Hello,

We supply tools to body shops. Taking a car door off and hanging it again still needs two people, and the paint often suffers. We want a hydraulic lift stand on wheels with which one mechanic supports the door, undoes the hinges, wheels the door away and later brings it back to the same height. We expect to sell 2,000 a year.

The doors belong to saloons and coupés, some of them armoured, and weigh up to 180 kg. On the car, their lower edge hangs 200 to 275 mm above the floor. They are 850 to 1,150 mm high with the window down and up to 200 mm thick. A door has to stay upright when the mechanic lets go, and must not be scratched from below. Some customers will want to add side rests of their own later, without drilling.

Pumping should take no more than 100 N at the handle, and the full lift no more than 45 strokes. The stand must hold its height while the hinges are undone, refuse an overload, and come down no faster than 0.15 m/s, the limit in EN 1494, however carelessly it is released.

It works indoors on flat concrete, among dust, oil and wet floors. Empty, it has to pass an 850 mm doorway, wheels and all. It may weigh 25 kg at most, the one-person lifting limit in EN 1005-2. We ship by parcel, so it should come apart with ordinary spanners into pieces no longer than 900 mm.

Our price only works if the stand costs about 140 euros to make, packed. How and where it is made is up to you.

Regards,
Purchasing, workshop equipment

---

**What the doors ask of the stand**

The heaviest door weighs 180 kg. I rate the stand at 200 kg, or 1,960 N, with the door standing at the middle of its supports. The supports must start below 200 mm and lift past 275 mm. I choose a stroke of 130 mm, which takes the pads' tops from 178 to 308 mm above the floor. Everything that rolls under the door, save the stops on the pads, has to stay below 178 mm.

**Standing under a door without tipping**

The door stands about 217 mm in front of the uprights' centreline. With the front castors beside the uprights, a 180 kg door would tip the stand with 39 kg·m, and 25 kg of stand can't balance that. So the base reaches under the door: a spine runs forward to the front crossbar and the jack's seat runs back to the rear one, with the castor stems 542 mm apart lengthwise and 596 mm across. A front wheel turned inwards touches the floor at 363 mm, still ahead of the pads' ends at 355 mm. On a rolling stand 8 mm is too little, so each pad has a rubber stop at 320 mm, which makes it 43 mm. Whether that is enough when a loaded wheel catches has to be tested. At 10 mm high it still passes under a door that hangs at 200 mm. The crossbars' tops lie at 145 mm and the castor stems end at 160 mm, so both pass under the door.

The main frame and post are 40 x 40 x 2 tube in S355. There are 3.66 m of it. A 3 mm wall throughout would add about 3.6 kg and break the 25 kg limit.

**A jack beside the post**

Two uprights guide a sliding post that carries the supports. The jack could stand under the post, but closed it is 221 mm high. On the 149 mm deck that puts the post's foot at 370 mm, and the supports would have to hang nearly 200 mm below it. I stand the jack 66 mm behind the uprights' centreline, where its ram pushes up under a bracket on the post's back. The price is a longer lever on the guides.

**Guides for a load that hangs forward**

Door and ram are 283 mm apart, so the rated load tips the post with 1,960 N x 0.283 m = 555 N m. A slide plate low on the uprights' front and a tie plate across their top take this as a couple. At full lift they are 424 mm apart, which gives 1,310 N each. Friction and the carriage's weight add to the moment and bring that to about 1,460 N.

Rollers would run more easily, but they need axles and bearings at every contact. The 140 euro aim decides for plain greased guides. At a friction of 0.2 they cost the ram up to about 580 N. The post bends under 425 N m, which is 122 MPa on its 3,470 mm³.

Spine, uprights and post are cut from one length of tube, so the tube's size tolerance drops out of the sideways fit. A 1.5 mm packer between spine and one upright gives the post its side play, about 1.2 mm after coating.

**Arms, and a beam that keeps its ends square**

Two channel arms, 560 mm apart, carry 3 mm rubber pads. They are welded under the ends of a 600 mm cross beam. Each arm puts 980 N x 0.162 m = 159 N m into an open tube end, which pulls the square out of shape. The wall's bending stress falls roughly with the square of its thickness, so the beam alone gets 4 mm. At 3 mm I estimate 220 to 270 MPa there with the load at the pads' middle, but up to 270 x 300/162 = 500 MPa with it on the arms' tips, against a yield of 355. At 4 mm that falls to 500 x (3/4)² = 281 MPa, still to be tested.

The open ends also answer the wish for side rests: an M8 screw in a welded nut clamps a bar pushed into the beam.

**Holding the door's top**

A 33.7 mm mast slides and turns inside the post, and a star knob clamps it. Because it rides on the post, the opening stays as set while lifting. It carries two 20 mm tubes with an 8 mm slot between them. Two 20 mm pins hang from the slot, one on each side of the door, each clamped by a wing nut. Bare steel would mark the door, so each pin wears a 3 mm rubber sleeve, and a 3 mm rubber strip runs along the bar on each side of the pins' path. The path itself stays bare so that the pins clamp.

Pins and mast hold by friction alone, so a soft strap goes round door and mast as well. Round a door 1.5 m long it takes about 3.5 m; it is 4 m long and is stowed wound round the mast.

**Pump, valves and lowering**

The ram lifts 1,960 N of door and 103 N of carriage against 80 N of seal drag and the guides' friction: about 2,700 N, or 55 bar on a 25 mm bore. A 12 mm plunger with a 15 mm stroke lifts 15 x (12/25)² = 3.5 mm each time. A 10 mm plunger would lift 2.4 mm and need 55 strokes.

The overload valve opens at 65 bar. It branches off before the delivery valve, so it relieves the pump and can't drop a raised door. Lowering runs through a 1 mm throttle. At 42 bar oil passes it at about 0.7 x √(2 x 4,200,000/870) = 69 m/s, which lets the ram down at 69 x 0.785/491 = 0.11 m/s however far the release screw is opened.

**Making 2,000 a year to the cost aim**

Nothing in the frame needs a mould or a press tool. Tubes are sawn and drilled in jigs. Plates are laser cut, and the brackets, seat and arms are bent with one inside radius for each thickness. Cut edges are rounded before coating. Frame, post, beam and mast are MIG welded in fixtures and powder coated.

The jack base is one sand casting with drilled passages, because separate valve blocks and pipes would add joints to seal. It asks for draft, fillets and straight holes with plugs. Link and socket are investment cast in steel, with their pin holes reamed in line. The round jack parts are turned; ram and plunger are also ground and hard chromed. Pads, pad stops and the bar's strips are die cut, the pins' sleeves are cut from tube and the grip is pressed, all in nitrile rubber.

Castors (75 mm, 135 kg, M12 stem, the rear two with brakes), strap, star knob, tube plugs, O-rings, balls and fasteners are bought.

**Putting it together**

1. Round the cut edges, weld and coat the frame, post, beam and mast, then glue on pads, pad stops and the bar's strips.
2. Build the jack: gallery plugs, coined ball seats and balls, cylinder and pump body, release valve, ram, shell and top nut, then plunger, link and socket. Fill it, set the overload valve against a load cell, run a hold test and fit the valve's cover.
3. Bolt on crossbars and castors, then the jack.
4. Grease the guides, lower the post between the uprights and bolt on the tie plates.
5. Bolt on the beam; fit mast with strap, knob, door pins with their sleeves, and handle.

**Check against the brief**

- **180 kg:** the jack lifts it with greased guides; the strength of the beam's ends and its bracket is to be tested. Run dry, at a friction of 0.45, the stand stalls near 175 kg, so the manual must set a greasing interval. With the full 200 kg on the arms' tips I expect 281 MPa at the beam's weld toes; to be tested.
- **Lower edge 200 to 275 mm:** met, 178 to 308 mm. Taller vehicles' doors are out of reach.
- **Door height 850 to 1,150 mm:** met, 760 to 1,282 mm with 118 mm of mast left in the post. Nothing stops the mast from being drawn out further; it needs a removable stop there. That is missed: how a stop can catch a mast that slides and turns with only 2.3 mm of room in the post has to be worked out.
- **Thickness 200 mm:** met, up to 263 mm between the pins' sleeves and 211 mm from the rear sleeve, at its nearest 109 mm, to the pad stops.
- **Staying upright:** to be tested. The pins and the mast hold the door's top by friction alone. A soft strap round door and mast backs them up, and the rear castors have brakes on wheel and swivel.
- **No scratches from below:** rubber pads; to be tested on paint. Higher up, rubber sleeves on the pins and rubber strips on the top bar keep steel off the door.
- **Side rests:** met, for bars about 13 to 31 mm thick with the 4 mm wall.
- **100 N, 45 strokes:** met. The plunger needs 622 N plus about 125 N for its spring; x 27.5/453 that is 45 N. The lift takes 38 full strokes.
- **Holding height:** to be tested on every jack.
- **Overload:** not met yet; the valve opens at 3,190 N on the ram. It feels guide friction too, so very slick guides let up to about 150% of the rated load through. On the arms' tips that means 281 x 1.5 = 422 MPa, above the beam's yield of 355. A limiter that friction doesn't mislead, or stronger beam ends, must be worked out.
- **0.15 m/s:** met by calculation at the rated load, 0.11 m/s. At the overload valve's 65 bar it is 0.11 x √(65/42) = 0.14 m/s, too close for an assumed flow factor of 0.7, so the speed is to be measured there and the throttle made smaller if need be. The empty carriage weighs little more than the seals' drag and may sink slowly.
- **Doorway:** met, about 800 x 710 mm over castors and brake pedals turned outwards, with the pump handle stowed.
- **25 kg:** to be weighed with the mast stop, the release screw's keeper and the overload limiter or stronger beam ends. The pieces add up to about 24.6 kg, above the 20.7 kg I aimed for. That leaves 0.4 kg for those three, the oil and the paint.
- **Parcel:** met. The longest piece is the mast with its bar, 804 mm.
- **Indoor use:** to be tested. Paint, powder coat and zinc cover most of the steel. Oil swells natural rubber, so the pads, the grip and the door's other rubber are nitrile. Cut edges left sharp under the powder may rust first, so they are rounded before coating.
- **140 euros:** not costed; parts and packing must be priced. Plain guides, shared tube sizes and bought castors serve it.

The release screw has no keeper and comes out if it is turned too far. It needs one, or nothing stops the door. That is missed: a hand's 3 N m on the M8 thread would press the screw against a keeper with about 3/(0.2 x 0.008) = 1,900 N, and the casting has only 6 mm beside the gland's mouth to hold one. The keeper and the casting round it have to be worked out.

**Open points**

The model that follows has neither the mast stop nor the keeper, nor the limiter or stronger beam ends that the overload calls for.

- Release waits for the mast stop, keeper, overload limit and costs.
- It also waits for the tests of the beam's ends and bracket, the door's staying upright, tipping while rolling, the lowering speed, the pads on paint, the jack's hold, the weight and indoor use.

design.py (build123d, millimetres) builds the pieces and their assembly, and ends with product, the parts list, where each made piece names the folder of its shop programs. Its other words: bodies: what moves as one, the first standing still; joins: how the copies of a body hold; joints: a tree, each at 0 in the pose drawn; stops: copies that meet at the end of a range; loops: pins that close a linkage; followers: pushed along until they touch; springs: their two ends; order: each copy with the way it comes from, and how far; show: about six seconds of the product at work; carries: the load of its use; yearly: how many are made in a year; spec: the ratings, loads, sizes and flows of such a product; turn: leaves its place by turning. Part 1 of 2:

FILE: design.py
"""Hydraulic car door dolly, 200 kg, drawn with the carriage raised. +x is the door's side."""
from math import asin, cos, degrees, pi, radians, sin, sqrt, tan

from build123d import *

# ---- Frame
TUBE, WALL, TUBE_R = 40, 2, 4  # EN 10219 hollow section 40 x 40 x 2, S355J2H
SMALL, SMALL_WALL, SMALL_R = 20, 2, 3  # tube of the rear guide and the top bar
PLATE, THIN = 4, 3  # sheet thicknesses; each is bent at an inside radius of one thickness
M6_CLEAR, M8_CLEAR, M10_CLEAR, M12_CLEAR = 6.6, 9, 11, 13
M10_CLOSE = 10.5  # ISO 273 fine: the beam's moment bears on its bolts' shanks, and needs no friction
CROSSBAR_L, REAR_X, FRONT_X, CASTOR_Y = 650, -152, 390, 298
CASTOR_H = 105
CROSSBAR_TOP = CASTOR_H + TUBE
DECK = CROSSBAR_TOP + PLATE  # top of spine, brackets and jack seat
BRACKET_L, BRACKET_LEG, BOLT_Y = 145, 42, 56
SPINE_L = FRONT_X - PLATE
SEAT_L, SEAT_W, SEAT_Y = -REAR_X - TUBE - PLATE, 100, -10  # set off to the pump's side
GUIDE_PLAY = 0.75  # on each of the post's four sides, which run in lithium grease; 1.2 in all after coating
UPRIGHT_Y, UPRIGHT_Z, UPRIGHT_L = TUBE + GUIDE_PLAY, 103, 665
UPRIGHT_TOP = UPRIGHT_Z + UPRIGHT_L
TIE_L, TIE_H, TIE_R, LOWER_TIE_L, LOWER_TIE_Z = 121, 35, 3, 112, 338
TIE_T, TIE_Z = 5, UPRIGHT_TOP - 19.5  # the bolts' sleeves pass under the plugs
RING_D, RING_H, RING_Z = 35, 20, 465
HOOK_D, HOOK_R, HOOK_OUT, HOOK_UP, HOOK_Z = 6, 7, 19, 28, 285
PLUGS = {TUBE: (5, 13), SMALL: (3, 11)}  # head, depth in the tube
# Sleeves go in through one wall of a tube, stand on the other and carry a bolt's clamp: outside, bore, length
FRAME_SLEEVE, SLEEVE_HOLE = (16, 10.4, TUBE - WALL), 16.25  # welded in and ground flush, under a bracket
TIE_SLEEVE, TIE_SLEEVE_HOLE = (12, M8_CLEAR, TUBE - WALL + 2 * GUIDE_PLAY), 12.5  # holds the front tie plate off by the post's play

# ---- Carriage
STROKE, RAISED = 130, 115
POST_X, POST_Z, POST_L, KNOB_Z, DRAIN_D = GUIDE_PLAY, 272, 640, 892, 10
FOOT_W = 38  # closes the post and stops the mast
SHELF_L, SHELF_W, SHELF_H, SHELF_TIP, SHELF_FLAT = 70, 38, 30, 14, 28
GUIDE_L, GUIDE_GAP = 98, 2  # the rear guide stays clear of the uprights when the post bows under load
SLIDE_T, SLIDE_L = 10, 116  # backs the beam's bracket and runs on the uprights
BEAM_L, BEAM_Z, BEAM_SCREW_Y, BEAM_SCREW_UP = 600, 290, 281, 26  # the screws stand open
BEAM_WALL, BEAM_R = 4, 8
BEAM_SLEEVE = (*FRAME_SLEEVE[:2], TUBE - BEAM_WALL)
BEAM_X = POST_X + TUBE + SLIDE_T + PLATE
ARM_L, ARM_H, ARM_NOSE, ARM_SLOPE = 325, 33, 9, 19
ARM_Y = (BEAM_L - TUBE) / 2
PAD_L, PAD_W, PAD_T, PAD_R, PAD_GAP = 275, 30, 3, 1, 5
PAD_STOP_X, PAD_STOP_L, PAD_STOP_H = 320, 30, 10  # keeps the door well behind the front wheels' contact with the floor
WELD_NUT_AF, WELD_NUT_H = 13, 6.8  # a plain nut ISO 4032 M8, welded on

# ---- Mast and top bar
MAST_D, MAST_L, BAR_Z = 33.7, 780, 1505  # EN 10219 tube that clears the weld bead inside the post
MAST_X = POST_X + (TUBE - 2 * WALL - MAST_D) / 2  # the knob presses it against the post's front wall
MAST_Z = BAR_Z - PLATE - MAST_L
BAR_L, BAR_BACK, BAR_SLOT = 465, 25, 8
BAR_PLATE_W, MAST_PLATE_L, MAST_PLATE_BACK, END_PLATE_L = 44, 107, 21, 45
PIN_D, PIN_L, PIN_X, PIN_CHAMFER = 20, 125, (153, 293), 1.5
PIN_TAP, PIN_DRILL, STUD_L, STUD_IN = 16, 20, 45, 14  # M6 stud, set in the pin with thread locker
PIN_SLEEVE, PIN_SLEEVE_FROM = (26, 19.6, 122), 6  # rubber tube; it passes under the bar's plates and ends 3 below the pin
BAR_STRIP, STRIP_Y = (300, 9, 3, 1), 16.5  # rubber, beside the pins' bare path
STRAP, STRAP_Z = (85, MAST_D, 25), 1450  # 4 m of webbing, stowed round the mast
KNOB_D, KNOB_H, KNOB_HUB, KNOB_STUD, KNOB_INSERT = 40, 26, 13, 30, (9, 0, 15)  # star knob DIN 6336, M8

# ---- Castors
WHEEL_D, WHEEL_W, TRAIL, STEM_L, FORK_W, FORK_T = 75, 32, 27, 55, 41, 2.5
PEDAL_REACH, PEDAL_W, PEDAL_T = 100, 24, 4  # the rear castors' brakes; reach from the stem's axis
AXLE_Z = WHEEL_D / 2 - CASTOR_H
CASTORS = [(REAR_X, -CASTOR_Y, 145), (REAR_X, CASTOR_Y, 35), (FRONT_X, -CASTOR_Y, 224), (FRONT_X, CASTOR_Y, 200)]

# ---- Jack: heights from its underside, x and y from the ram's axis
JACK_X, PUMP_Y = -66, -42
BASE_BACK, BASE_FRONT, BASE_W, BASE_T, BASE_R, BASE_H, DRAFT = 54, 40, 72, 7, 6, 38, 1.5
BOSS_D, PUMP_BOSS_D, VALVE_BOSS_W, VALVE_BOSS_H, PORT_BOSS_W, PORT_BOSS_H, PORT_Y = 58, 30, 24, 32, 22, 14, -60
LUG_T, LUG_R, LUG_WEB_H = 10, 7.5, 13
RIB_T, RIB_END, RIB_SLOPE = 4, 41, 28  # along the flanks of the valves' block
BASE_OUTLINE = [(-BASE_BACK, -BASE_W / 2), (-22, -BASE_W / 2), (-15, PORT_Y + 0.5), (15, PORT_Y + 0.5), (BASE_FRONT, -47),
                (BASE_FRONT, BASE_W / 2), (-BASE_BACK, BASE_W / 2)]
JACK_BOLTS, HANG_HOLE, HANG_D = [(-24, -30), (32, 19)], (-44, -31.5), 4
SHELL_SEAT_D, SHELL_SEAT, FLOOR, TAP_END = 50.4, 34, 22, 24.3  # seats of shell, cylinder and pump
FINE = 1.5  # pitch of the cylinder's and the pump's threads
WASHER_T, CYL_WASHER_BORE, PUMP_WASHER_BORE = 1.5, 18, 10  # copper; they seal, and cage the balls
FOOT_Z, NOSE_L = FLOOR + WASHER_T, 3
BALL_D, POCKET_D, POCKET_DEEP, PORT_D, BALL_LIFT = 5, 6.5, 5, 3, 1.7  # check valves; a ball lifts to its copper washer
GALLERY_X, GALLERY_Z, GALLERY_D, SUCTION_Y, DELIVERY_Y = 4, 7, 4, -19.2, -7
INTAKE_D = 5.5  # from the reservoir down to the suction gallery; takes the brush that deburrs their crossing
VALVE_ANGLE, VALVE_RISE, VALVE_Y, VALVE_FACE = 15, 18, 4, 42  # both valves splay and rise from the level of the galleries
VALVE_OUT = VALVE_FACE + 1  # clear of the cast face
VALVE_RETURN, RETURN_D, VALVE_TAP, CHAMBER_D = 15, 3.5, 18.5, 6.8  # along a valve from its inner end
RELEASE_SEAT, GLAND_D, GLAND_FROM, GLAND_MOUTH = 8, 10, 29.5, 12  # a 60 degree cone leads the seal in
THROTTLE_AT, THROTTLE_D, THROTTLE_Z = 2.5, 1, 13
RELIEF_SEAT, ADJUSTER_AT, COVER_TAP, COVER_DRILL = 7.5, 22, 30, 28.4
COVER_D, COVER_H, COVER_L, COVER_RECESS_D, COVER_SEAT, COVER_SLOT, COVER_SLOT_L = 17, 3, 7.5, 18, 38, 1.5, 9
POINT = tan(radians(31))  # a drill's cone: its height for each mm of radius
GLAND_CONE = GLAND_MOUTH / 2 / tan(radians(30))  # from the face to the cone's point
BALL_UP = sqrt(BALL_D**2 - PORT_D**2) / 2  # a ball's centre over its seat
CHECK_Z = FLOOR - POCKET_DEEP - (POCKET_D - PORT_D) / 2 * POINT + BALL_UP

BORE, CYL_D, CYL_NOSE_D, CYL_THREAD_L = 25, 32, 30, 11
LEAD_IN = (0.6, 1.6)  # at the mouths that the piston's and the plunger's seals enter: across, along
PISTON_D, PISTON_L, PISTON_GROOVE = 24.9, 14, (20.6, 3, 3.3)  # groove: root, start, width; 12% squeeze
NUT_Z, NUT_GAP = FOOT_Z + PISTON_L + STROKE, 1.5  # the nut clamps the shell, clear of the cylinder's end
CYL_L = NUT_Z - NUT_GAP - FOOT_Z
SHELL_D, GASKET_BORE, GASKET_T, GASKET_SQUEEZED = 50, 44, 2, 1.6  # a quarter turn of the top nut past contact
SHELL_Z = SHELL_SEAT + GASKET_SQUEEZED
SHELL_L, FILLER_D, FILLER_Z = NUT_Z - SHELL_Z, 8, 145  # oil stands up to the filler, on the far side
SKIRT_D, SKIRT_L, SKIRT_GROOVE, NUT_RELIEF = 45.6, 10, (43, -7, 2.4), (38, -3, 3)
VENT_D, VENT_AT, VENT_DEEP = 2, 18.75, 8.5  # up through the skirt; the room over the piston breathes into the reservoir
DOME_FROM, DOME_TO, DOME_D = 2, 10, 44  # the shell's rounded shoulder is turned on the nut
NUT_D, NUT_AF, NUT_HEX_Z, NUT_H, NUT_BORE, NUT_GROOVE = 42, 36, 14.5, 21.5, 22, (25, 12, 2.4)
RAM_D, RAM_L, RAM_BORE = 21.9, 153.5, 16
SPIGOT_D, SPIGOT_L = RAM_BORE + 0.04, 14  # press fits in the ram's reamed bore, up to a shoulder
HEAD_D, HEAD_L, HEAD_HOLE, HEAD_HOLE_Z = 21, 30, 9, 18
RAM_Z = FOOT_Z + PISTON_L + RAISED
SHELF_Z = DECK + RAM_Z + RAM_L + HEAD_L

PUMP_D, PUMP_NOSE_D, PUMP_BORE, PUMP_L, PUMP_THREAD_L, PUMP_AF, PUMP_FLAT_L = 20, 18, 12, 53.5, 17, 18, 8
PUMP_STROKE = 15
PLUNGER_D, PLUNGER_L, PLUNGER_HEAD_D, PLUNGER_HEAD_L, PLUNGER_GROOVE = 11.92, 56.5, 15, 18, (9, 4, 2.4)
COLLAR_D, COLLAR_H, COLLAR_R, COLLAR_BORE, COLLAR_CUP_D, COLLAR_CUP = 30, 6, 2, 12.2, 27.5, 2
COLLAR_Z = FOOT_Z + PUMP_L + PUMP_STROKE  # underside of the cup's floor
PLUNGER_Z = COLLAR_Z + COLLAR_H - COLLAR_CUP  # underside of the plunger's head
SPRING_D, SPRING_WIRE, SPRING_L = 27, 2.5, COLLAR_Z - BASE_H
RELIEF_D, RELIEF_WIRE = 6.2, 1
RELIEF_AT = RELIEF_SEAT + BALL_UP + sqrt((BALL_D / 2)**2 - (RELIEF_D / 2 - RELIEF_WIRE)**2)
RELIEF_L = ADJUSTER_AT - RELIEF_AT
RELEASE_D, RELEASE_L, RELEASE_STEM_D, RELEASE_STEM_TO = 10, 42.5, 9.9, 30  # lengths from its tip
RELEASE_TIP_D, RELEASE_THREAD = 5, (9.5, 17)  # the tip presses a ball on its seat
RELEASE_NECK, RELEASE_GROOVE, CROSS_PIN_AT, CROSS_PIN_D, CROSS_PIN_L = (6, 17, 2.5), (7, 21, 2.4), 38.5, 3, 24

PIVOT_HOLE, PIVOT_D, PIVOT_L, PIVOT_HEAD_D, PIVOT_HEAD_H = 8, 7.9, 25, 12, 2
FORK_OUT = 22  # width over the socket's cheeks and the link's fork
CLIP_GROOVE = (6, FORK_OUT + 0.4, 0.75)  # for an E-clip DIN 6799 6
LEVER, LINK_Z, PIVOT_Z = 27.5, 23, 105.5
LINK_L, LINK_BAR, LINK_EYE_W, EYE_R, LINK_GAP, LINK_SLOT, LINK_FORK_H = PIVOT_Z - LINK_Z, 10, 15, 7.5, 11, 10, 17
HORN_H, HORN_TIP, HORN_ROOF, LINK_NECK = 16, 7, 18, 14  # the link's horn meets a wall in the socket and ends the up stroke
HANDLE_ANGLE, SOCKET_D, SOCKET_BORE, SOCKET_UP, SOCKET_L, SOCKET_DEEP = 21, 28.5, 21, 21, 64, 51
CHEEK_GAP, CHEEK_R, CHEEK_FROM, CHEEK_LEAN, SOCKET_BACK = 16, 8.5, 52, 25, 16
CHEEK_ROOF = 8  # clear of the link's eye
HANDLE_D, HANDLE_L, NOTCH_W, NOTCH_L = 20, 486, 5, 8  # the notch turns the release screw
GRIP_D, GRIP_L, GRIP_END, GRIP_CUFF_D, GRIP_CUFF_L, GRIP_BORE, GRIP_VENT = 26, 95, 3, 24, 10, 19.6, 4
PUMP_SWING = degrees(asin(PUMP_STROKE / LEVER)) - 0.3  # the link's own swing makes up the rest of the stroke
LINK_SWING = degrees(asin(LEVER * (1 - cos(radians(PUMP_SWING))) / LINK_L))
PLUNGER_EYE = (-LEVER * cos(radians(HANDLE_ANGLE)), -LEVER * sin(radians(HANDLE_ANGLE)))  # in the socket

UP = (Align.CENTER, Align.CENTER, Align.MIN)
CUT = Mode.SUBTRACT


# ---- Features, added to the part that is being built
def rod(d, z0, z1, mode=Mode.ADD):
    with Locations((0, 0, min(z0, z1))):
        Cylinder(d / 2, abs(z1 - z0), align=UP, mode=mode)


def rim(part, d, z):
    """The circular edge of diameter d at height z."""
    return [e for e in part.edges().filter_by(GeomType.CIRCLE) if abs(2 * e.radius - d) < 0.01 and abs(e.arc_center.Z - z) < 0.01]


def groove(root, start, width):
    with BuildPart(mode=Mode.PRIVATE) as ring:
        rod(root + 10, start, start + width)
        rod(root, start, start + width, CUT)
    add(ring.part, mode=CUT)


def drill(d, z0, z1):
    """A hole down from z0 to z1 that ends in the drill's point."""
    rod(d, z0, z1, CUT)
    with Locations((0, 0, z1 - d / 2 * POINT)):
        Cone(0, d / 2, d / 2 * POINT, align=UP, mode=CUT)


def lead_in(d, z):
    """Opens the mouth, at height z, of a bore that a seal enters."""
    across, along = LEAD_IN
    with Locations((0, 0, z - along)):
        Cone(d / 2, d / 2 + across, along, align=UP, mode=CUT)


def cross_hole(d, x, z, length=200):
    with Locations((x, 0, z)):
        Cylinder(d / 2, length, rotation=(90, 0, 0), mode=CUT)


def arch(r, drop):
    """A round top on flanks that lean in by the draft, in a sketch."""
    lean = radians(DRAFT)
    top, foot = (r * cos(lean), r * sin(lean)), r / cos(lean) + drop * tan(lean)
    with BuildSketch(mode=Mode.PRIVATE) as shape:
        with BuildLine():
            Polyline((-top[0], top[1]), (-foot, -drop), (foot, -drop), top)
            ThreePointArc(top, (0, r), (-top[0], top[1]))
        make_face()
    add(shape.sketch_local)


def hexagon(af, z0, z1):
    """A hexagon with its corners turned off at 30 degrees."""
    corner = af / sqrt(3)
    bevel = (corner - af / 2) * tan(radians(30))
    with BuildPart(mode=Mode.PRIVATE) as prism:
        with BuildSketch(Plane.XY.offset(z0)):
            RegularPolygon(corner, 6)
        extrude(amount=z1 - z0)
        with BuildSketch(Plane.XZ):
            Polygon((0, z0), (af / 2, z0), (corner, z0 + bevel), (corner, z1 - bevel), (af / 2, z1), (0, z1), align=None)
        revolve(axis=Axis.Z, mode=Mode.INTERSECT)
    add(prism.part)


# ---- Stock shapes
def square_tube(plane, length, side=TUBE, wall=WALL, r=TUBE_R):
    with BuildPart() as tube:
        with BuildSketch(plane):
            RectangleRounded(side, side, r)
            RectangleRounded(side - 2 * wall, side - 2 * wall, r - wall, mode=CUT)
        extrude(amount=length)
    return tube.part


def sleeve(outside, bore, length):
    with BuildPart() as ring:
        rod(outside, 0, length)
        rod(bore, 0, length, CUT)
    return ring.part


def plate(length, width, thickness, r=2):
    with BuildPart() as blank:
        with BuildSketch():
            RectangleRounded(length, width, r)
        extrude(amount=thickness)
    return blank.part


def channel(length, width, height, t):
    """Bent sheet along x: the web's outside on z = 0, the flanges up."""
    with BuildPart() as bent:
        with BuildSketch(Plane.YZ):
            with Locations((0, height)):
                RectangleRounded(width, 2 * height, 2 * t)
                RectangleRounded(width - 2 * t, 2 * (height - t), t, mode=CUT)
                Rectangle(width, height, align=(Align.CENTER, Align.MIN), mode=CUT)
        extrude(amount=length)
    return bent.part


# ---- Frame
def bolted_tube(length, wall=WALL, r=TUBE_R):
    """A tube along y, with the holes for a bracket's two bolts and their sleeves."""
    with BuildPart() as bar:
        add(square_tube(Plane.XZ.offset(-length / 2), length, TUBE, wall, r))
        with GridLocations(0, 2 * BOLT_Y, 1, 2):
            Hole(M10_CLEAR / 2)
            rod(SLEEVE_HOLE, 0, TUBE, CUT)
    return bar.part


def make_frame_sleeve():
    return sleeve(*FRAME_SLEEVE)


def make_tie_sleeve():
    return sleeve(*TIE_SLEEVE)


def make_crossbar():
    with BuildPart() as bar:
        add(bolted_tube(CROSSBAR_L))
        with GridLocations(0, 2 * CASTOR_Y, 1, 2):
            Hole(M12_CLEAR / 2)
    return bar.part


def make_spine():
    return square_tube(Plane.YZ, SPINE_L)


def make_upright():
    with BuildPart() as upright:
        add(square_tube(Plane.XY, UPRIGHT_L))
        with Locations(Plane.YZ * Pos(0, TIE_Z - UPRIGHT_Z)):
            Hole(M8_CLEAR / 2)
            rod(TIE_SLEEVE_HOLE, 0, TUBE, CUT)
    return upright.part


def make_bracket():
    """An angle over a tube's top and rear side; the origin is its inside corner."""
    with BuildPart() as bracket:
        with BuildSketch(Plane.XZ):
            with Locations((-PLATE, PLATE)):
                RectangleRounded(2 * BRACKET_LEG, 2 * BRACKET_LEG, 2 * PLATE, align=(Align.MIN, Align.MAX))
                Rectangle(BRACKET_LEG, BRACKET_LEG, align=(Align.MIN, Align.MAX), mode=Mode.INTERSECT)
            RectangleRounded(2 * BRACKET_LEG, 2 * BRACKET_LEG, PLATE, align=(Align.MIN, Align.MAX), mode=CUT)
        extrude(amount=BRACKET_L / 2, both=True)
        with Locations((TUBE / 2, -BOLT_Y), (TUBE / 2, BOLT_Y)):
            Hole(M10_CLOSE / 2)
    return bracket.part


SEAT_HOLES = [(JACK_X + x + TUBE / 2 + SEAT_L, SEAT_Y - y) for x, y in JACK_BOLTS]  # with the seat on its back


def make_jack_seat():
    with BuildPart() as seat:
        add(channel(SEAT_L, SEAT_W, TUBE, PLATE))
        with Locations(*SEAT_HOLES):
            Hole(M6_CLEAR / 2)
    return seat.part


def make_packer():
    """Gives the post its play; its edges stand out in the seams, where each fillet fuses it with spine and upright"""
    return plate(TUBE, TUBE, 2 * GUIDE_PLAY)


def make_lower_tie():
    return plate(LOWER_TIE_L, TIE_H, PLATE)


def make_tie_plate():
    with BuildPart() as tie:
        add(plate(TIE_L, TIE_H, TIE_T, TIE_R))
        with GridLocations(2 * UPRIGHT_Y, 0, 2, 1):
            Hole(M8_CLEAR / 2)
    return tie.part


def make_handle_ring():
    return sleeve(RING_D, RING_D - 2 * WALL, RING_H)


def make_hook():
    """The stored handle hangs through the ring and stands on this hook."""
    with BuildPart() as hook:
        with BuildLine(Plane.YZ):
            FilletPolyline((0, 0), (-HOOK_OUT, 0), (-HOOK_OUT, HOOK_UP), radius=HOOK_R)
        with BuildSketch(Plane.XZ):
            Circle(HOOK_D / 2)
        sweep()
    return hook.part


# ---- Carriage
def make_post():
    with BuildPart() as post:
        add(square_tube(Plane.XY, POST_L))
        with Locations(Plane.YZ * Pos(0, KNOB_Z - POST_Z, -TUBE / 2)):
            Hole(M8_CLEAR / 2, 2 * WALL)
    return post.part


def make_post_foot():
    with BuildPart() as foot:
        add(plate(FOOT_W, FOOT_W, PLATE, TUBE_R - 1))
        Hole(DRAIN_D / 2)
    return foot.part


def make_slide_plate():
    return plate(SLIDE_L, TUBE, SLIDE_T)


def make_ram_bracket():
    with BuildPart() as shelf:
        add(channel(SHELF_L, SHELF_W, SHELF_H, THIN))
        with BuildSketch(Plane.XZ):
            Polygon((SHELF_FLAT, SHELF_H), (SHELF_L, SHELF_TIP), (SHELF_L, SHELF_H), align=None)
        extrude(amount=SHELF_W, both=True, mode=CUT)
    return shelf.part


def make_rear_guide():
    return square_tube(Plane.XZ.offset(-GUIDE_L / 2), GUIDE_L, SMALL, SMALL_WALL, SMALL_R)

def make_beam():
    with BuildPart() as beam:
        add(bolted_tube(BEAM_L, BEAM_WALL, BEAM_R))
        with Locations((0, -BEAM_SCREW_Y, TUBE / 2), (0, BEAM_SCREW_Y, TUBE / 2)):
            Hole(M8_CLEAR / 2, 2 * BEAM_WALL)
    return beam.part


def make_beam_sleeve():
    return sleeve(*BEAM_SLEEVE)


def make_arm():
    with BuildPart() as arm:
        add(channel(ARM_L, TUBE, ARM_H, THIN))
        with BuildSketch(Plane.XZ):
            Polygon((ARM_L, ARM_NOSE), (ARM_L, ARM_H), (ARM_L - ARM_SLOPE, ARM_H), align=None)
        extrude(amount=TUBE, both=True, mode=CUT)
    return arm.part


def make_pad():
    return plate(PAD_L, PAD_W, PAD_T, PAD_R)


def make_pad_stop():
    return plate(PAD_STOP_L, PAD_W, PAD_STOP_H, PAD_R)


# ---- Mast and top bar
def make_mast():
    return sleeve(MAST_D, MAST_D - 2 * WALL, MAST_L)


def make_mast_plate():
    return plate(MAST_PLATE_L, BAR_PLATE_W, PLATE)


def make_end_plate():
    return plate(END_PLATE_L, BAR_PLATE_W, PLATE)


def make_top_tube():
    return square_tube(Plane.YZ, BAR_L, SMALL, SMALL_WALL, SMALL_R)


def make_bar_strip():
    return plate(*BAR_STRIP)


def make_pin_sleeve():
    return sleeve(*PIN_SLEEVE)


def make_door_pin():
    with BuildPart() as pin:
        rod(PIN_D, -PIN_L, 0)
        chamfer(rim(pin, PIN_D, -PIN_L), PIN_CHAMFER)
        drill(5, 0, -PIN_DRILL)
        rod(6, 0, -PIN_TAP, CUT)
    return pin.part


# ---- Jack
def valve_plan(side):
    """Under a valve's inner end, with -x out along the valve; side 1 is the release, -1 the overload valve."""
    return Pos(-GALLERY_X, side * VALVE_Y) * Rot(Z=-side * VALVE_ANGLE)


def valve_place(side):
    """z runs out along the valve."""
    return valve_plan(side) * Pos(Z=GALLERY_Z) * Rot(Y=VALVE_RISE - 90)


def valve_xy(side, out, aside):
    return tuple((valve_plan(side) * Pos(-out, side * aside)).position)[:2]


def valve_point(side, distance):
    return (valve_place(side) * Pos(Z=distance)).position


def chamber_end(seat):
    return seat + (CHAMBER_D - PORT_D) / 2 * POINT


CHECK_VALVES = [(GALLERY_X, PUMP_Y), (-GALLERY_X, DELIVERY_Y)]  # suction under the pump, delivery under the ram

GALLERY_PORTS, INTAKE = CHECK_VALVES + [(-GALLERY_X, PUMP_Y)], (GALLERY_X, SUCTION_Y)
RETURNS, THROTTLE = [valve_point(side, VALVE_RETURN) for side in (1, -1)], valve_point(1, THROTTLE_AT)
# x, and y of the inner end. The delivery gallery runs on to the overload valve, so that this relieves the pump and never the raised ram
GALLERIES = [(GALLERY_X, SUCTION_Y + 1), (-GALLERY_X, -VALVE_Y)]
GALLERY_CORE, GALLERY_DRILL, GALLERY_TAP, PLUG_BALL_D = 5, 10, 8.4, 4.76  # an M6 set screw presses a 3/16 inch ball on each gallery's mouth
PLUG_BALL_Y = PORT_Y + GALLERY_DRILL + (GALLERY_CORE - GALLERY_D) / 2 * POINT - sqrt(PLUG_BALL_D**2 - GALLERY_D**2) / 2


def jack_casting(stock=0):
    """The base as cast, with stock on its underside and top."""
    grow = stock * tan(radians(DRAFT))
    bottom = Plane.XY.offset(-stock)
    flank = [(0, VALVE_BOSS_W / 2 + grow), (BASE_BACK, VALVE_BOSS_W / 2 + grow)]
    with BuildPart() as casting:
        with BuildSketch(bottom):  # the block of the two valves
            Polygon(*[valve_xy(1, *p) for p in flank], *[valve_xy(-1, *p) for p in flank[::-1]], align=None)
        extrude(amount=VALVE_BOSS_H + stock, taper=DRAFT)
        fillet(casting.edges().group_by(Axis.Z)[-1].filter_by(lambda e: abs(e.center().Y) > 1), VALVE_BOSS_W / 2 - 1)
        for side in (1, -1):
            split(bisect_by=Plane(valve_place(side)).offset(VALVE_FACE), keep=Keep.BOTTOM)
        with BuildSketch(bottom) as bosses:  # under the cylinder and the pump
            Circle(BOSS_D / 2 + grow)
            SlotCenterPoint((0, PUMP_Y / 2), (0, PUMP_Y), PUMP_BOSS_D + 2 * grow)
            fillet(bosses.vertices().filter_by(lambda v: PUMP_Y + 1 < v.Y < -1), 4)
        extrude(amount=BASE_H + 2 * stock, taper=DRAFT)
        fillet(casting.edges(Select.NEW).filter_by(lambda e: e.center().Z > 1), 3)
        with BuildSketch(bottom) as foot:
            Polygon(*BASE_OUTLINE, align=None)
            fillet(foot.vertices(), BASE_R)
            if stock:
                offset(amount=grow)
        extrude(amount=BASE_T + stock, taper=DRAFT)
        fillet(casting.edges(Select.NEW).filter_by(lambda e: e.center().Z > 1), 2)
        with BuildSketch(bottom):  # the galleries are drilled through this boss
            with Locations((0, PORT_Y - grow)):
                RectangleRounded(PORT_BOSS_W + 2 * grow, PORT_BOSS_H, 2.5, align=(Align.CENTER, Align.MIN))
        extrude(amount=PORT_BOSS_H + stock, taper=DRAFT)
        for side in (1, -1):
            with BuildPart():  # a rib
                with BuildSketch(Plane(valve_plan(side))):
                    with Locations((-RIB_END / 2, side * VALVE_BOSS_W / 2)):
                        Rectangle(RIB_END, 2 * RIB_T)
                extrude(amount=VALVE_BOSS_H, taper=DRAFT)
                split(bisect_by=Plane(valve_plan(side) * Pos(-RIB_END, 0, BASE_T) * Rot(Y=-RIB_SLOPE)), keep=Keep.BOTTOM)
        with BuildPart():  # the link's lug
            with BuildSketch(Plane.XZ.offset(-PUMP_Y)):
                with Locations((LEVER, LINK_Z)):
                    arch(LUG_R, LINK_Z)
                Rectangle(LEVER, LUG_WEB_H, align=Align.MIN)
            extrude(amount=LUG_T, both=True)
            with BuildSketch(Plane.YZ):
                with Locations((PUMP_Y, 0)):
                    Trapezoid(LUG_T, BASE_H, 90 - DRAFT, align=(Align.CENTER, Align.MIN))
            extrude(amount=BASE_FRONT, mode=Mode.INTERSECT)
    return casting.part


def make_jack_base():
    with BuildPart() as base:
        add(jack_casting())
        rod(SHELL_SEAT_D, SHELL_SEAT, BASE_H, CUT)
        for y, thread in ((0, CYL_D), (PUMP_Y, PUMP_D)):
            with Locations((0, y)):
                rod(thread - FINE, FLOOR, BASE_H, CUT)
                rod(thread, TAP_END, BASE_H, CUT)
        with Locations(*CHECK_VALVES):
            drill(POCKET_D, FLOOR, FLOOR - POCKET_DEEP)
        with Locations(*GALLERY_PORTS):
            drill(PORT_D, BASE_H, GALLERY_Z)
        with Locations(INTAKE):
            drill(INTAKE_D, BASE_H, GALLERY_Z)
        with Locations(*RETURNS):
            drill(RETURN_D, BASE_H, 0)
        with Locations((THROTTLE.X, THROTTLE.Y)):
            drill(RETURN_D, FLOOR, THROTTLE_Z)
            drill(THROTTLE_D, THROTTLE_Z, THROTTLE.Z)
        for x, end in GALLERIES:
            with Locations(Plane.XZ * Pos(x, GALLERY_Z)):
                drill(GALLERY_D, -PORT_Y, -end)
                drill(GALLERY_CORE, -PORT_Y, -PORT_Y - GALLERY_DRILL)
                rod(6, -PORT_Y, -PORT_Y - GALLERY_TAP, CUT)
        for side, seat in ((1, RELEASE_SEAT), (-1, RELIEF_SEAT)):
            with Locations(valve_place(side)):
                drill(PORT_D, VALVE_OUT, 0)
                drill(CHAMBER_D, VALVE_OUT, chamber_end(seat))
                rod(8, VALVE_OUT, VALVE_TAP, CUT)
        with Locations(valve_place(1)):
            drill(GLAND_D, VALVE_OUT, GLAND_FROM)
            with Locations((0, 0, VALVE_FACE - GLAND_CONE)):
                Cone(0, GLAND_MOUTH, 2 * GLAND_CONE, align=UP, mode=CUT)
        with Locations(valve_place(-1)):
            drill(9, VALVE_OUT, COVER_DRILL)
            rod(10, VALVE_OUT, COVER_TAP, CUT)
            rod(COVER_RECESS_D, VALVE_OUT, COVER_SEAT, CUT)
        with Locations((0, PUMP_Y)):
            cross_hole(PIVOT_HOLE, LEVER, LINK_Z, 2 * LUG_T)
        with Locations(*JACK_BOLTS):
            rod(6, 0, BASE_T, CUT)
        with Locations(HANG_HOLE):
            rod(HANG_D, 0, BASE_T, CUT)
    return base.part


def make_cylinder_washer():
    return sleeve(CYL_NOSE_D, CYL_WASHER_BORE, WASHER_T)


def make_pump_washer():
    return sleeve(PUMP_NOSE_D, PUMP_WASHER_BORE, WASHER_T)


def make_shell_gasket():
    return sleeve(SHELL_D, GASKET_BORE, GASKET_T)


def nosed_rod(nose, d, length):
    """The plain nose bears on the copper washer, below the end of the tapped thread."""
    step = (d - nose) / 2
    rod(nose, 0, NOSE_L)
    with Locations((0, 0, NOSE_L)):
        Cone(nose / 2, d / 2, step, align=UP)
    rod(d, NOSE_L + step, length)


def make_cylinder():
    """Run down on its copper washer in a collet driver, before the shell goes on."""
    with BuildPart() as cylinder:
        nosed_rod(CYL_NOSE_D, CYL_D, CYL_L)
        chamfer(rim(cylinder, CYL_D, CYL_L), 0.9)
        rod(BORE, 0, CYL_L, CUT)
        lead_in(BORE, CYL_L)
    return cylinder.part


def make_shell():
    with BuildPart() as shell:
        add(sleeve(SHELL_D, SHELL_D - 2 * WALL, SHELL_L))
        chamfer(rim(shell, SHELL_D - 2 * WALL, SHELL_L), 0.6)
        with Locations((0, SHELL_D / 2)):
            cross_hole(FILLER_D, 0, FILLER_Z - SHELL_Z, SHELL_D / 2)
    return shell.part


def make_top_nut():
    with BuildPart() as nut:
        with BuildSketch(Plane.XZ):
            with BuildLine():
                Polyline((DOME_D / 2, DOME_TO), (0, DOME_TO), (0, 0), (SHELL_D / 2, 0), (SHELL_D / 2, DOME_FROM))
                TangentArc((SHELL_D / 2, DOME_FROM), (DOME_D / 2, DOME_TO), tangent=(0, 1))
            make_face()
        revolve(axis=Axis.Z)
        rod(SKIRT_D, -SKIRT_L, 0)
        chamfer(rim(nut, SKIRT_D, -SKIRT_L), 0.5)
        groove(*SKIRT_GROOVE)
        rod(NUT_D, DOME_TO, NUT_HEX_Z)
        with BuildSketch(Plane.XY.offset(NUT_HEX_Z)):
            RegularPolygon(NUT_AF / 2, 6, major_radius=False)
        extrude(amount=NUT_H - NUT_HEX_Z)
        rod(NUT_BORE, 0, NUT_H, CUT)
        rod(CYL_D, -SKIRT_L, 0, CUT)
        for d, start, width in (NUT_RELIEF, NUT_GROOVE):
            rod(d, start, start + width, CUT)
        with Locations(Pos(VENT_AT, 0, -SKIRT_L) * Rot(X=180)):
            drill(VENT_D, 0, -VENT_DEEP)
    return nut.part


def make_ram():
    with BuildPart() as ram:
        add(sleeve(RAM_D, RAM_BORE, RAM_L))
        chamfer(rim(ram, RAM_D, RAM_L), 0.5)
    return ram.part


def make_piston():
    with BuildPart() as piston:
        rod(PISTON_D, 0, PISTON_L)
        rod(SPIGOT_D, PISTON_L, PISTON_L + SPIGOT_L)
        chamfer(rim(piston, SPIGOT_D, PISTON_L + SPIGOT_L), 1)
        groove(*PISTON_GROOVE)
    return piston.part


def make_ram_head():
    with BuildPart() as head:
        rod(HEAD_D, 0, HEAD_L)
        rod(SPIGOT_D, -SPIGOT_L, 0)
        chamfer(rim(head, SPIGOT_D, -SPIGOT_L), 1)
        cross_hole(HEAD_HOLE, 0, HEAD_HOLE_Z)
    return head.part


def make_pump_body():
    with BuildPart() as body:
        nosed_rod(PUMP_NOSE_D, PUMP_D, PUMP_L)
        rod(PUMP_BORE, 0, PUMP_L, CUT)
        lead_in(PUMP_BORE, PUMP_L)
        with Locations((0, 0, PUMP_L - PUMP_FLAT_L)):  # spanner flats
            with GridLocations(0, PUMP_AF + PUMP_D, 1, 2):
                Box(PUMP_D, PUMP_D, PUMP_FLAT_L, align=UP, mode=CUT)
    return body.part


def make_plunger():
    with BuildPart() as plunger:
        rod(PLUNGER_D, 0, PLUNGER_L)
        rod(PLUNGER_HEAD_D, PLUNGER_L, PLUNGER_L + PLUNGER_HEAD_L)
        chamfer(rim(plunger, PLUNGER_D, 0), 0.6)
        groove(*PLUNGER_GROOVE)
        cross_hole(PIVOT_HOLE, 0, PLUNGER_L + PIVOT_Z - PLUNGER_Z)
    return plunger.part


def make_collar():
    with BuildPart() as collar:
        add(sleeve(COLLAR_D, COLLAR_BORE, COLLAR_H))
        fillet(rim(collar, COLLAR_D, COLLAR_H), COLLAR_R)
        rod(COLLAR_CUP_D, 0, COLLAR_CUP, CUT)
    return collar.part


def make_return_spring():
    return sleeve(SPRING_D, SPRING_D - 2 * SPRING_WIRE, SPRING_L)


def make_overload_spring():
    return sleeve(RELIEF_D, RELIEF_D - 2 * RELIEF_WIRE, RELIEF_L)


def make_release_screw():
    with BuildPart() as screw:
        rod(RELEASE_TIP_D, 0, RELEASE_THREAD[0])
        rod(8, *RELEASE_THREAD)
        chamfer(rim(screw, 8, RELEASE_THREAD[0]), 0.8)
        neck, start, width = RELEASE_NECK
        rod(neck, start, start + width)
        rod(RELEASE_STEM_D, start + width, RELEASE_STEM_TO)
        rod(RELEASE_D, RELEASE_STEM_TO, RELEASE_L)
        groove(*RELEASE_GROOVE)
        cross_hole(CROSS_PIN_D, 0, CROSS_PIN_AT)
    return screw.part


COVER_NECK = (8.5, -1.5, 1.5)


def make_valve_cover():
    with BuildPart() as cover:
        rod(10, -COVER_L, 0)
        chamfer(rim(cover, 10, -COVER_L), 0.7)
        groove(*COVER_NECK)
        rod(COVER_D, 0, COVER_H)
        with BuildSketch(Plane.XY.offset(COVER_H)):
            for angle in (0, 90):
                SlotOverall(COVER_SLOT_L, COVER_SLOT, rotation=angle)
        extrude(amount=-COVER_SLOT, mode=CUT)
    return cover.part


def link_casting():
    """The origin is the lower pin."""
    with BuildPart() as link:
        with BuildSketch(Plane.XZ):
            Polygon((-LINK_BAR / 2, 0), (LINK_BAR / 2, 0), (LINK_BAR / 2, LINK_FORK_H), (LINK_NECK / 2, LINK_L),
                    (-LINK_NECK / 2, LINK_L), (-LINK_BAR / 2, LINK_FORK_H), align=None)
        extrude(amount=LINK_BAR / 2, both=True)
        with BuildSketch(Plane.XZ):
            Circle(EYE_R)
            Rectangle(2 * EYE_R, LINK_FORK_H, align=(Align.CENTER, Align.MIN))
        extrude(amount=FORK_OUT / 2, both=True)
        fillet(link.edges().filter_by(Axis.X).filter_by(lambda e: abs(e.center().Z - LINK_FORK_H) < 0.01 and abs(e.center().Y) > LINK_BAR), 5)
        with Locations((0, 0, -EYE_R)):
            Box(2 * EYE_R, LINK_GAP, EYE_R + LINK_SLOT, align=UP, mode=CUT)
        with BuildSketch(Plane.XZ * Pos(0, LINK_L) * Rot(Z=-HANDLE_ANGLE)) as horn:
            Polygon((-EYE_R, 0), (EYE_R, 0), (HORN_TIP - EYE_R, HORN_H), (-EYE_R, HORN_H), align=None)
            fillet(horn.vertices().group_by(Axis.Y)[-1], 1.5)
            Circle(EYE_R)
        extrude(amount=LINK_EYE_W / 2, both=True)
        fillet(link.edges().filter_by(Axis.Y).filter_by(lambda e: abs(e.center().Z - LINK_FORK_H) < 0.01 and abs(e.center().X) < EYE_R - 1)
               + link.edges().filter_by(Axis.X).filter_by(lambda e: abs(e.center().Z - LINK_FORK_H) < 0.01 and abs(abs(e.center().Y) - LINK_BAR / 2) < 0.01), 0.8)
    return link.part


def make_link():
    with BuildPart() as link:
        add(link_casting())
        for z in (0, LINK_L):
            cross_hole(PIVOT_HOLE, 0, z)
    return link.part


def socket_solid():
    """The socket before its bore and slot. The origin is the link's pin; the handle points along -x."""
    top = SOCKET_UP + SOCKET_D / 2
    eye_x, eye_z = PLUNGER_EYE
    lean = radians(CHEEK_LEAN)
    flank_y, flank_z = SOCKET_D / 2 * cos(lean), -SOCKET_D / 2 * sin(lean)
    knee = flank_z - (flank_y - FORK_OUT / 2) / tan(lean)
    with BuildPart() as socket:
        with BuildSketch(Plane.YZ.offset(CHEEK_R)):  # the barrel runs down into the cheeks
            with Locations((0, SOCKET_UP)):
                Circle(SOCKET_D / 2)
                Polygon((-flank_y, flank_z), (-FORK_OUT / 2, knee), (-FORK_OUT / 2, -2 * top), (FORK_OUT / 2, -2 * top), (FORK_OUT / 2, knee),
                        (flank_y, flank_z), align=None)
        extrude(amount=-SOCKET_L)
        with BuildSketch(Plane.XZ):
            Polygon((-CHEEK_FROM, top), (-CHEEK_FROM, CHEEK_ROOF), (eye_x - 1.5 * CHEEK_R, 3), (eye_x - CHEEK_R, eye_z), PLUNGER_EYE,
                    (0, 0), (CHEEK_R, 0), (CHEEK_R, SOCKET_BACK), (-CHEEK_R, top), align=None)
            with Locations((0, 0), PLUNGER_EYE):
                Circle(CHEEK_R)
        extrude(amount=SOCKET_D, both=True, mode=Mode.INTERSECT)
        with Locations(Plane.YZ * Pos(0, SOCKET_UP)):
            rod(SOCKET_D, -SOCKET_L, -CHEEK_FROM)
    return socket.part


def socket_bore(length):
    with BuildPart() as core:
        with Locations(Plane.YZ * Pos(0, SOCKET_UP, SOCKET_DEEP - SOCKET_L)):
            rod(SOCKET_BORE, -length, 0)
        fillet(core.edges().sort_by(Axis.X)[-1], 1)
    return core.part


def socket_slot(depth):
    with BuildPart() as core:
        with BuildSketch(Plane.XZ):
            Polygon((-CHEEK_FROM, -depth), (CHEEK_R, -depth), (CHEEK_R, HORN_ROOF), (-EYE_R, HORN_ROOF), (-EYE_R, CHEEK_ROOF),
                    (-CHEEK_FROM, CHEEK_ROOF), align=None)
        extrude(amount=CHEEK_GAP / 2, both=True)
        fillet(core.edges().filter_by(Axis.X).filter_by(lambda e: e.center().Z > 0), 0.6)
    return core.part


def make_socket():
    with BuildPart() as socket:
        add(socket_solid())
        add(socket_bore(SOCKET_DEEP), mode=CUT)
        add(socket_slot(SOCKET_L), mode=CUT)
        for x, z in ((0, 0), PLUNGER_EYE):
            cross_hole(PIVOT_HOLE, x, z)
    return socket.part


def make_pivot_pin():
    with BuildPart() as pin:
        rod(PIVOT_D, 0, PIVOT_L)
        rod(PIVOT_HEAD_D, -PIVOT_HEAD_H, 0)
        chamfer(rim(pin, PIVOT_D, PIVOT_L), 0.5)
        groove(*CLIP_GROOVE)
    return pin.part

def make_handle():
    with BuildPart() as handle:
        add(sleeve(HANDLE_D, HANDLE_D - 2 * WALL, HANDLE_L))
        with BuildSketch(Plane.XZ):
            SlotOverall(2 * NOTCH_L, NOTCH_W, rotation=90)
        extrude(amount=HANDLE_D, both=True, mode=CUT)
    return handle.part


def make_grip():
    """The origin is where the handle's end bears."""
    mouth = GRIP_END - GRIP_L
    with BuildPart() as grip:
        rod(GRIP_D, mouth + GRIP_CUFF_L, GRIP_END)
        fillet(rim(grip, GRIP_D, GRIP_END), GRIP_END)
        chamfer(rim(grip, GRIP_D, mouth + GRIP_CUFF_L), (GRIP_D - GRIP_CUFF_D) / 2)
        rod(GRIP_CUFF_D, mouth, 0)
        rod(GRIP_BORE, mouth, 0, CUT)
        rod(GRIP_VENT, 0, GRIP_END, CUT)
    return grip.part


# ---- Bought parts
HEX = {6: (10, 4), 8: (13, 5.3), 10: (16, 6.4)}  # ISO 4017: across flats, head
LOCK_NUT = {8: (13, 6.8, 9.2), 10: (16, 8.4, 11.4), 12: (18, 10.8, 14.4)}  # ISO 7040: across flats, hexagon, overall
WASHER = {6: (12, 6.4, 1.6), 8: (16, 8.4, 1.6), 10: (20, 10.5, 2)}  # ISO 7089
WIDE_WASHER = (20, 6.4, 1.5)


def make_bolt(d, length):
    with BuildPart() as bolt:
        rod(d, -length, 0)
        chamfer(rim(bolt, d, -length), 0.6)
        hexagon(HEX[d][0], 0, HEX[d][1])
    return bolt.part


def make_lock_nut(d):
    af, hexagon_h, height = LOCK_NUT[d]
    with BuildPart() as nut:
        rod(0.94 * af, hexagon_h, height)
        fillet(rim(nut, 0.94 * af, height), 0.1 * af)
        hexagon(af, 0, hexagon_h)
        rod(d, 0, height, CUT)
    return nut.part


def make_weld_nut():
    with BuildPart() as nut:
        hexagon(WELD_NUT_AF, 0, WELD_NUT_H)
        rod(8, 0, WELD_NUT_H, CUT)
    return nut.part


def make_wing_nut():
    with BuildPart() as nut:
        for side in (-1, 1):
            with BuildSketch(Plane.XZ):
                with Locations((side * 10.4, 11)):
                    Circle(4.6)
                with Locations((side * 3.5, 4.5)):
                    Circle(2.5)
                make_hull()
            extrude(amount=1.2, both=True)
        Cone(6, 4.8, 7.8, align=UP)
        rod(6, 0, 16, CUT)
    return nut.part


def make_headless(d, length, socket=0):
    """A stud, or a set screw with a hexagon socket."""
    with BuildPart() as screw:
        rod(d, -length, 0)
        chamfer(rim(screw, d, -length), 0.6)
        if socket:
            with BuildSketch():
                RegularPolygon(socket / 2, 6, major_radius=False)
            extrude(amount=-0.4 * length, mode=CUT)
    return screw.part


def make_o_ring(bore, cord):
    with BuildPart() as ring:
        Torus((bore + cord) / 2, cord / 2)
    return ring.part


def make_ball(d=BALL_D):
    with BuildPart() as ball:
        Sphere(d / 2)
    return ball.part


def make_e_clip():
    with BuildPart() as clip:
        add(sleeve(12, CLIP_GROOVE[0], 0.7))
        with BuildSketch():
            Polygon((0, -2.2), (8, -4), (8, 4), (0, 2.2), align=None)
        extrude(amount=0.7, mode=CUT)
    return clip.part


def make_cross_pin():
    """ISO 8752, as it sits pressed in its hole."""
    with BuildPart() as pin:
        Cylinder(CROSS_PIN_D / 2, CROSS_PIN_L)
        Cylinder(CROSS_PIN_D / 2 - 0.6, CROSS_PIN_L, mode=CUT)
        Box(0.4, CROSS_PIN_D, CROSS_PIN_L, align=(Align.CENTER, Align.MAX, Align.CENTER), mode=CUT)
    return pin.part

def make_filler_plug():
    with BuildPart() as plug:
        rod(FILLER_D + 4, 0, 2.5)
        fillet(rim(plug, FILLER_D + 4, 2.5), 1.5)
        rod(FILLER_D + 0.6, -4.5, 0)
        with Locations((0, 0, -4.5)):
            Cone(FILLER_D / 2, FILLER_D / 2 + 0.7, 2, align=UP)
    return plug.part


def make_tube_plug(side, wall, r):
    head, deep = PLUGS[side]
    with BuildPart() as plug:
        add(plate(side, side, head, r))
        fillet(plug.edges().group_by(Axis.Z)[-1], 1.5)
        with BuildSketch():
            RectangleRounded(side - 2 * wall, side - 2 * wall, r - wall)
            Rectangle(side - 4 * wall, side - 4 * wall, mode=CUT)
        extrude(amount=-deep)
    return plug.part


def make_star_knob():
    with BuildPart() as knob:
        with BuildSketch(Plane.XY.offset(KNOB_HUB)) as star:
            Circle(KNOB_D / 2)
            with PolarLocations(KNOB_D * 0.56, 7):
                Circle(KNOB_D * 0.15, mode=CUT)
            fillet(star.vertices(), KNOB_D * 0.06)
        extrude(amount=KNOB_H - KNOB_HUB)
        with Locations((0, 0, KNOB_H - KNOB_D * 0.9)):
            Sphere(KNOB_D * 0.9, mode=Mode.INTERSECT)
        fillet(knob.faces().sort_by(Axis.Z)[-1].edges(), KNOB_D * 0.03)
        rod(14, 0, KNOB_HUB)
        rod(*KNOB_INSERT, CUT)
    return knob.part


def make_knob_stud():
    with BuildPart() as stud:
        rod(*KNOB_INSERT)
        rod(8, -KNOB_STUD, 0)
        chamfer(rim(stud, 8, -KNOB_STUD), 0.75)
    return stud.part


def make_strap():
    """Drawn as it is stowed, wound round the mast."""
    return sleeve(*STRAP)


def make_castor_head():
    with BuildPart() as head:
        rod(43, -16, -6)  # cap of the upper ball race
        fillet(rim(head, 43, -6), 8)
        hexagon(21, -6, 0)
        rod(12, -27, STEM_L)
        chamfer(rim(head, 12, STEM_L), 1)
        rod(18, -27, -25.3)  # riveted end
    return head.part


def make_castor_fork():
    with BuildPart() as fork:
        with BuildSketch(Plane.XY.offset(-25)):
            Circle(25)
            with Locations((TRAIL / 2 + 4, 0)):
                RectangleRounded(TRAIL + 12, FORK_W, 3)
        extrude(amount=8.5)
        fillet(fork.edges().group_by(Axis.Z)[-1], 2.5)
        for side in (-1, 1):
            with BuildSketch(Plane.XZ.offset(side * (FORK_W - FORK_T) / 2)):
                with Locations((TRAIL / 2, -24)):
                    Rectangle(TRAIL + 14, 2)
                with Locations((TRAIL, AXLE_Z)):
                    Circle(10)
                make_hull()
            extrude(amount=FORK_T / 2, both=True)
        with Locations(Plane.XZ * Pos(TRAIL, AXLE_Z)):  # axle bolt and nut
            rod(8, -FORK_W / 2 - 7, FORK_W / 2)
            hexagon(12, FORK_W / 2, FORK_W / 2 + 4.5)
            hexagon(12, -FORK_W / 2 - 5, -FORK_W / 2)
        rod(12.2, -25, 0, CUT)
    return fork.part


def make_rear_castor_fork():
    """With the pedal that locks wheel and swivel."""
    with BuildPart() as fork:
        add(make_castor_fork())
        with Locations((TRAIL, 0, -24)):
            Box(PEDAL_REACH - TRAIL, PEDAL_W, PEDAL_T, align=(Align.MIN, Align.CENTER, Align.MIN))
    return fork.part


def make_castor_wheel():
    with BuildPart() as wheel:
        rod(WHEEL_D, -WHEEL_W / 2, WHEEL_W / 2)
        fillet(wheel.edges().filter_by(GeomType.CIRCLE), 5)
        for side in (-1, 1):
            rod(WHEEL_D - 17, side * WHEEL_W / 4, side * WHEEL_W, CUT)
        hub = FORK_W / 2 - FORK_T - 0.3
        rod(20, -hub, hub)
        rod(8.2, -hub, hub, CUT)
    return wheel.part


# ---- Places
SIDES = (-1, 1)
FLIP, TO_REAR, TO_FRONT, TO_NEAR, TO_FAR = Rot(X=180), Rot(Y=-90), Rot(Y=90), Rot(X=90), Rot(X=-90)
JACK = Pos(JACK_X, 0, DECK)
PUMP = JACK * Pos(0, PUMP_Y)
RELEASE, RELIEF = (JACK * valve_place(side) for side in (1, -1))
SCREW = RELEASE * Pos(Z=RELEASE_SEAT + BALL_UP + BALL_D / 2) * Rot(Z=-25)
SOCKET = PUMP * Pos(LEVER, 0, PIVOT_Z) * Rot(Y=HANDLE_ANGLE)
HANDLE = SOCKET * Pos(SOCKET_DEEP - SOCKET_L, 0, SOCKET_UP) * TO_REAR
PIVOTS = [PUMP * Pos(x, 0, z) for x, z in ((LEVER, LINK_Z), (0, PIVOT_Z), (LEVER, PIVOT_Z))]
PINS = [place * Pos(Y=-FORK_OUT / 2) * TO_FAR for place in PIVOTS]
KNOB = Pos(MAST_X - MAST_D / 2 - KNOB_STUD, 0, KNOB_Z) * TO_REAR
FORKS = [Pos(x, y, CASTOR_H) * Rot(Z=angle) for x, y, angle in CASTORS]
WHEELS = [place * Pos(TRAIL, 0, AXLE_Z) * TO_NEAR for place in FORKS]
BOLTS = [Pos(x, s * BOLT_Y, z + PLATE) for x, z in ((REAR_X, CROSSBAR_TOP), (FRONT_X, CROSSBAR_TOP), (BEAM_X, BEAM_Z + TUBE)) for s in SIDES]
TIE_BACK, TIE_FRONT = -TUBE / 2 - TIE_T, TUBE / 2 + 2 * GUIDE_PLAY + TIE_T  # outer faces of the tie plates
TIES = [Pos(0, s * UPRIGHT_Y, TIE_Z) * TO_FRONT for s in SIDES]
BEAM_SCREWS = [Pos(BEAM_X, s * BEAM_SCREW_Y, BEAM_Z + TUBE) for s in SIDES]
DOOR_PINS = [Pos(x, 0, BAR_Z) for x in PIN_X]
GUIDE = Pos(-(TUBE + SMALL) / 2 - GUIDE_GAP, 0, SHELF_Z + SHELF_H + SMALL / 2)


def in_groove(place, sizes):
    return place * Pos(Z=sizes[1] + sizes[2] / 2)


if __name__ == "__main__":
    crossbar, upright, bracket, tie, arm, pad = make_crossbar(), make_upright(), make_bracket(), make_tie_plate(), make_arm(), make_pad()
    top_tube, door_pin, pivot_pin, weld_nut, ball = make_top_tube(), make_door_pin(), make_pivot_pin(), make_weld_nut(), make_ball()
    castor_head, castor_fork, castor_wheel = make_castor_head(), make_castor_fork(), make_castor_wheel()
    assembly = Compound(children=[
        *[Pos(x, 0, CASTOR_H + TUBE / 2) * crossbar for x in (REAR_X, FRONT_X)],  # Crossbar
        Pos(-TUBE / 2, -GUIDE_PLAY, DECK - TUBE / 2) * make_spine(),  # Spine-1
        Pos(0, TUBE / 2 - GUIDE_PLAY, DECK - TUBE / 2) * TO_FAR * make_packer(),  # Packer-1
        *[Pos(0, s * UPRIGHT_Y, UPRIGHT_Z) * upright for s in SIDES],  # Upright
        Pos(REAR_X + TUBE / 2, 0, CROSSBAR_TOP) * Rot(Z=180) * bracket,  # Bracket-1
        Pos(FRONT_X - TUBE / 2, 0, CROSSBAR_TOP) * bracket,  # Bracket-2
        Pos(BEAM_X - TUBE / 2, 0, BEAM_Z + TUBE) * bracket,  # Bracket-3
        Pos(-TUBE / 2 - SEAT_L, SEAT_Y, DECK) * FLIP * make_jack_seat(),  # Jack seat-1
        Pos(-TUBE / 2 - PLATE, 0, LOWER_TIE_Z) * Plane.YZ.location * make_lower_tie(),  # Lower tie-1
        *[Pos(x, 0, TIE_Z) * Plane.YZ.location * tie for x in (TIE_BACK, TIE_FRONT - TIE_T)],  # Tie plate
        Pos(0, -UPRIGHT_Y - TUBE / 2 - RING_D / 2, RING_Z) * make_handle_ring(),  # Handle ring-1
        Pos(0, -UPRIGHT_Y - TUBE / 2, HOOK_Z) * make_hook(),  # Hook-1
        *[Pos(0, s * UPRIGHT_Y, UPRIGHT_TOP) * make_tube_plug(TUBE, WALL, TUBE_R) for s in SIDES],  # Upright plug
        *[place * Pos(Z=WALL - TUBE / 2) * make_tie_sleeve() for place in TIES],  # Tie sleeve
        *[place * Pos(Z=z) * sleeve(*WASHER[8]) for z in (TIE_BACK - WASHER[8][2], TIE_FRONT) for place in TIES],  # Tie washer
        *[place * Pos(Z=TIE_BACK - WASHER[8][2]) * FLIP * make_bolt(8, 65) for place in TIES],  # Tie bolt
        *[place * Pos(Z=TIE_FRONT + WASHER[8][2]) * make_lock_nut(8) for place in TIES],  # Tie nut
        *[place * Pos(Z=WALL - TUBE - PLATE) * make_frame_sleeve() for place in BOLTS[:4]],  # Frame sleeve
        *[place * Pos(Z=BEAM_WALL - TUBE - PLATE) * make_beam_sleeve() for place in BOLTS[4:]],  # Beam sleeve
        *[place * Rot(Z=90) * make_bolt(10, 60) for place in BOLTS],  # Frame bolt
        *[place * Pos(Z=-PLATE - TUBE) * FLIP * sleeve(*WASHER[10]) for place in BOLTS],  # Frame washer
        *[place * Pos(Z=-PLATE - TUBE - WASHER[10][2]) * FLIP * make_lock_nut(10) for place in BOLTS],  # Frame nut
        *[place * castor_head for place in FORKS[:2]],  # Rear castor head
        *[place * make_rear_castor_fork() for place in FORKS[:2]],  # Rear castor fork
        *[place * castor_wheel for place in WHEELS[:2]],  # Rear castor wheel
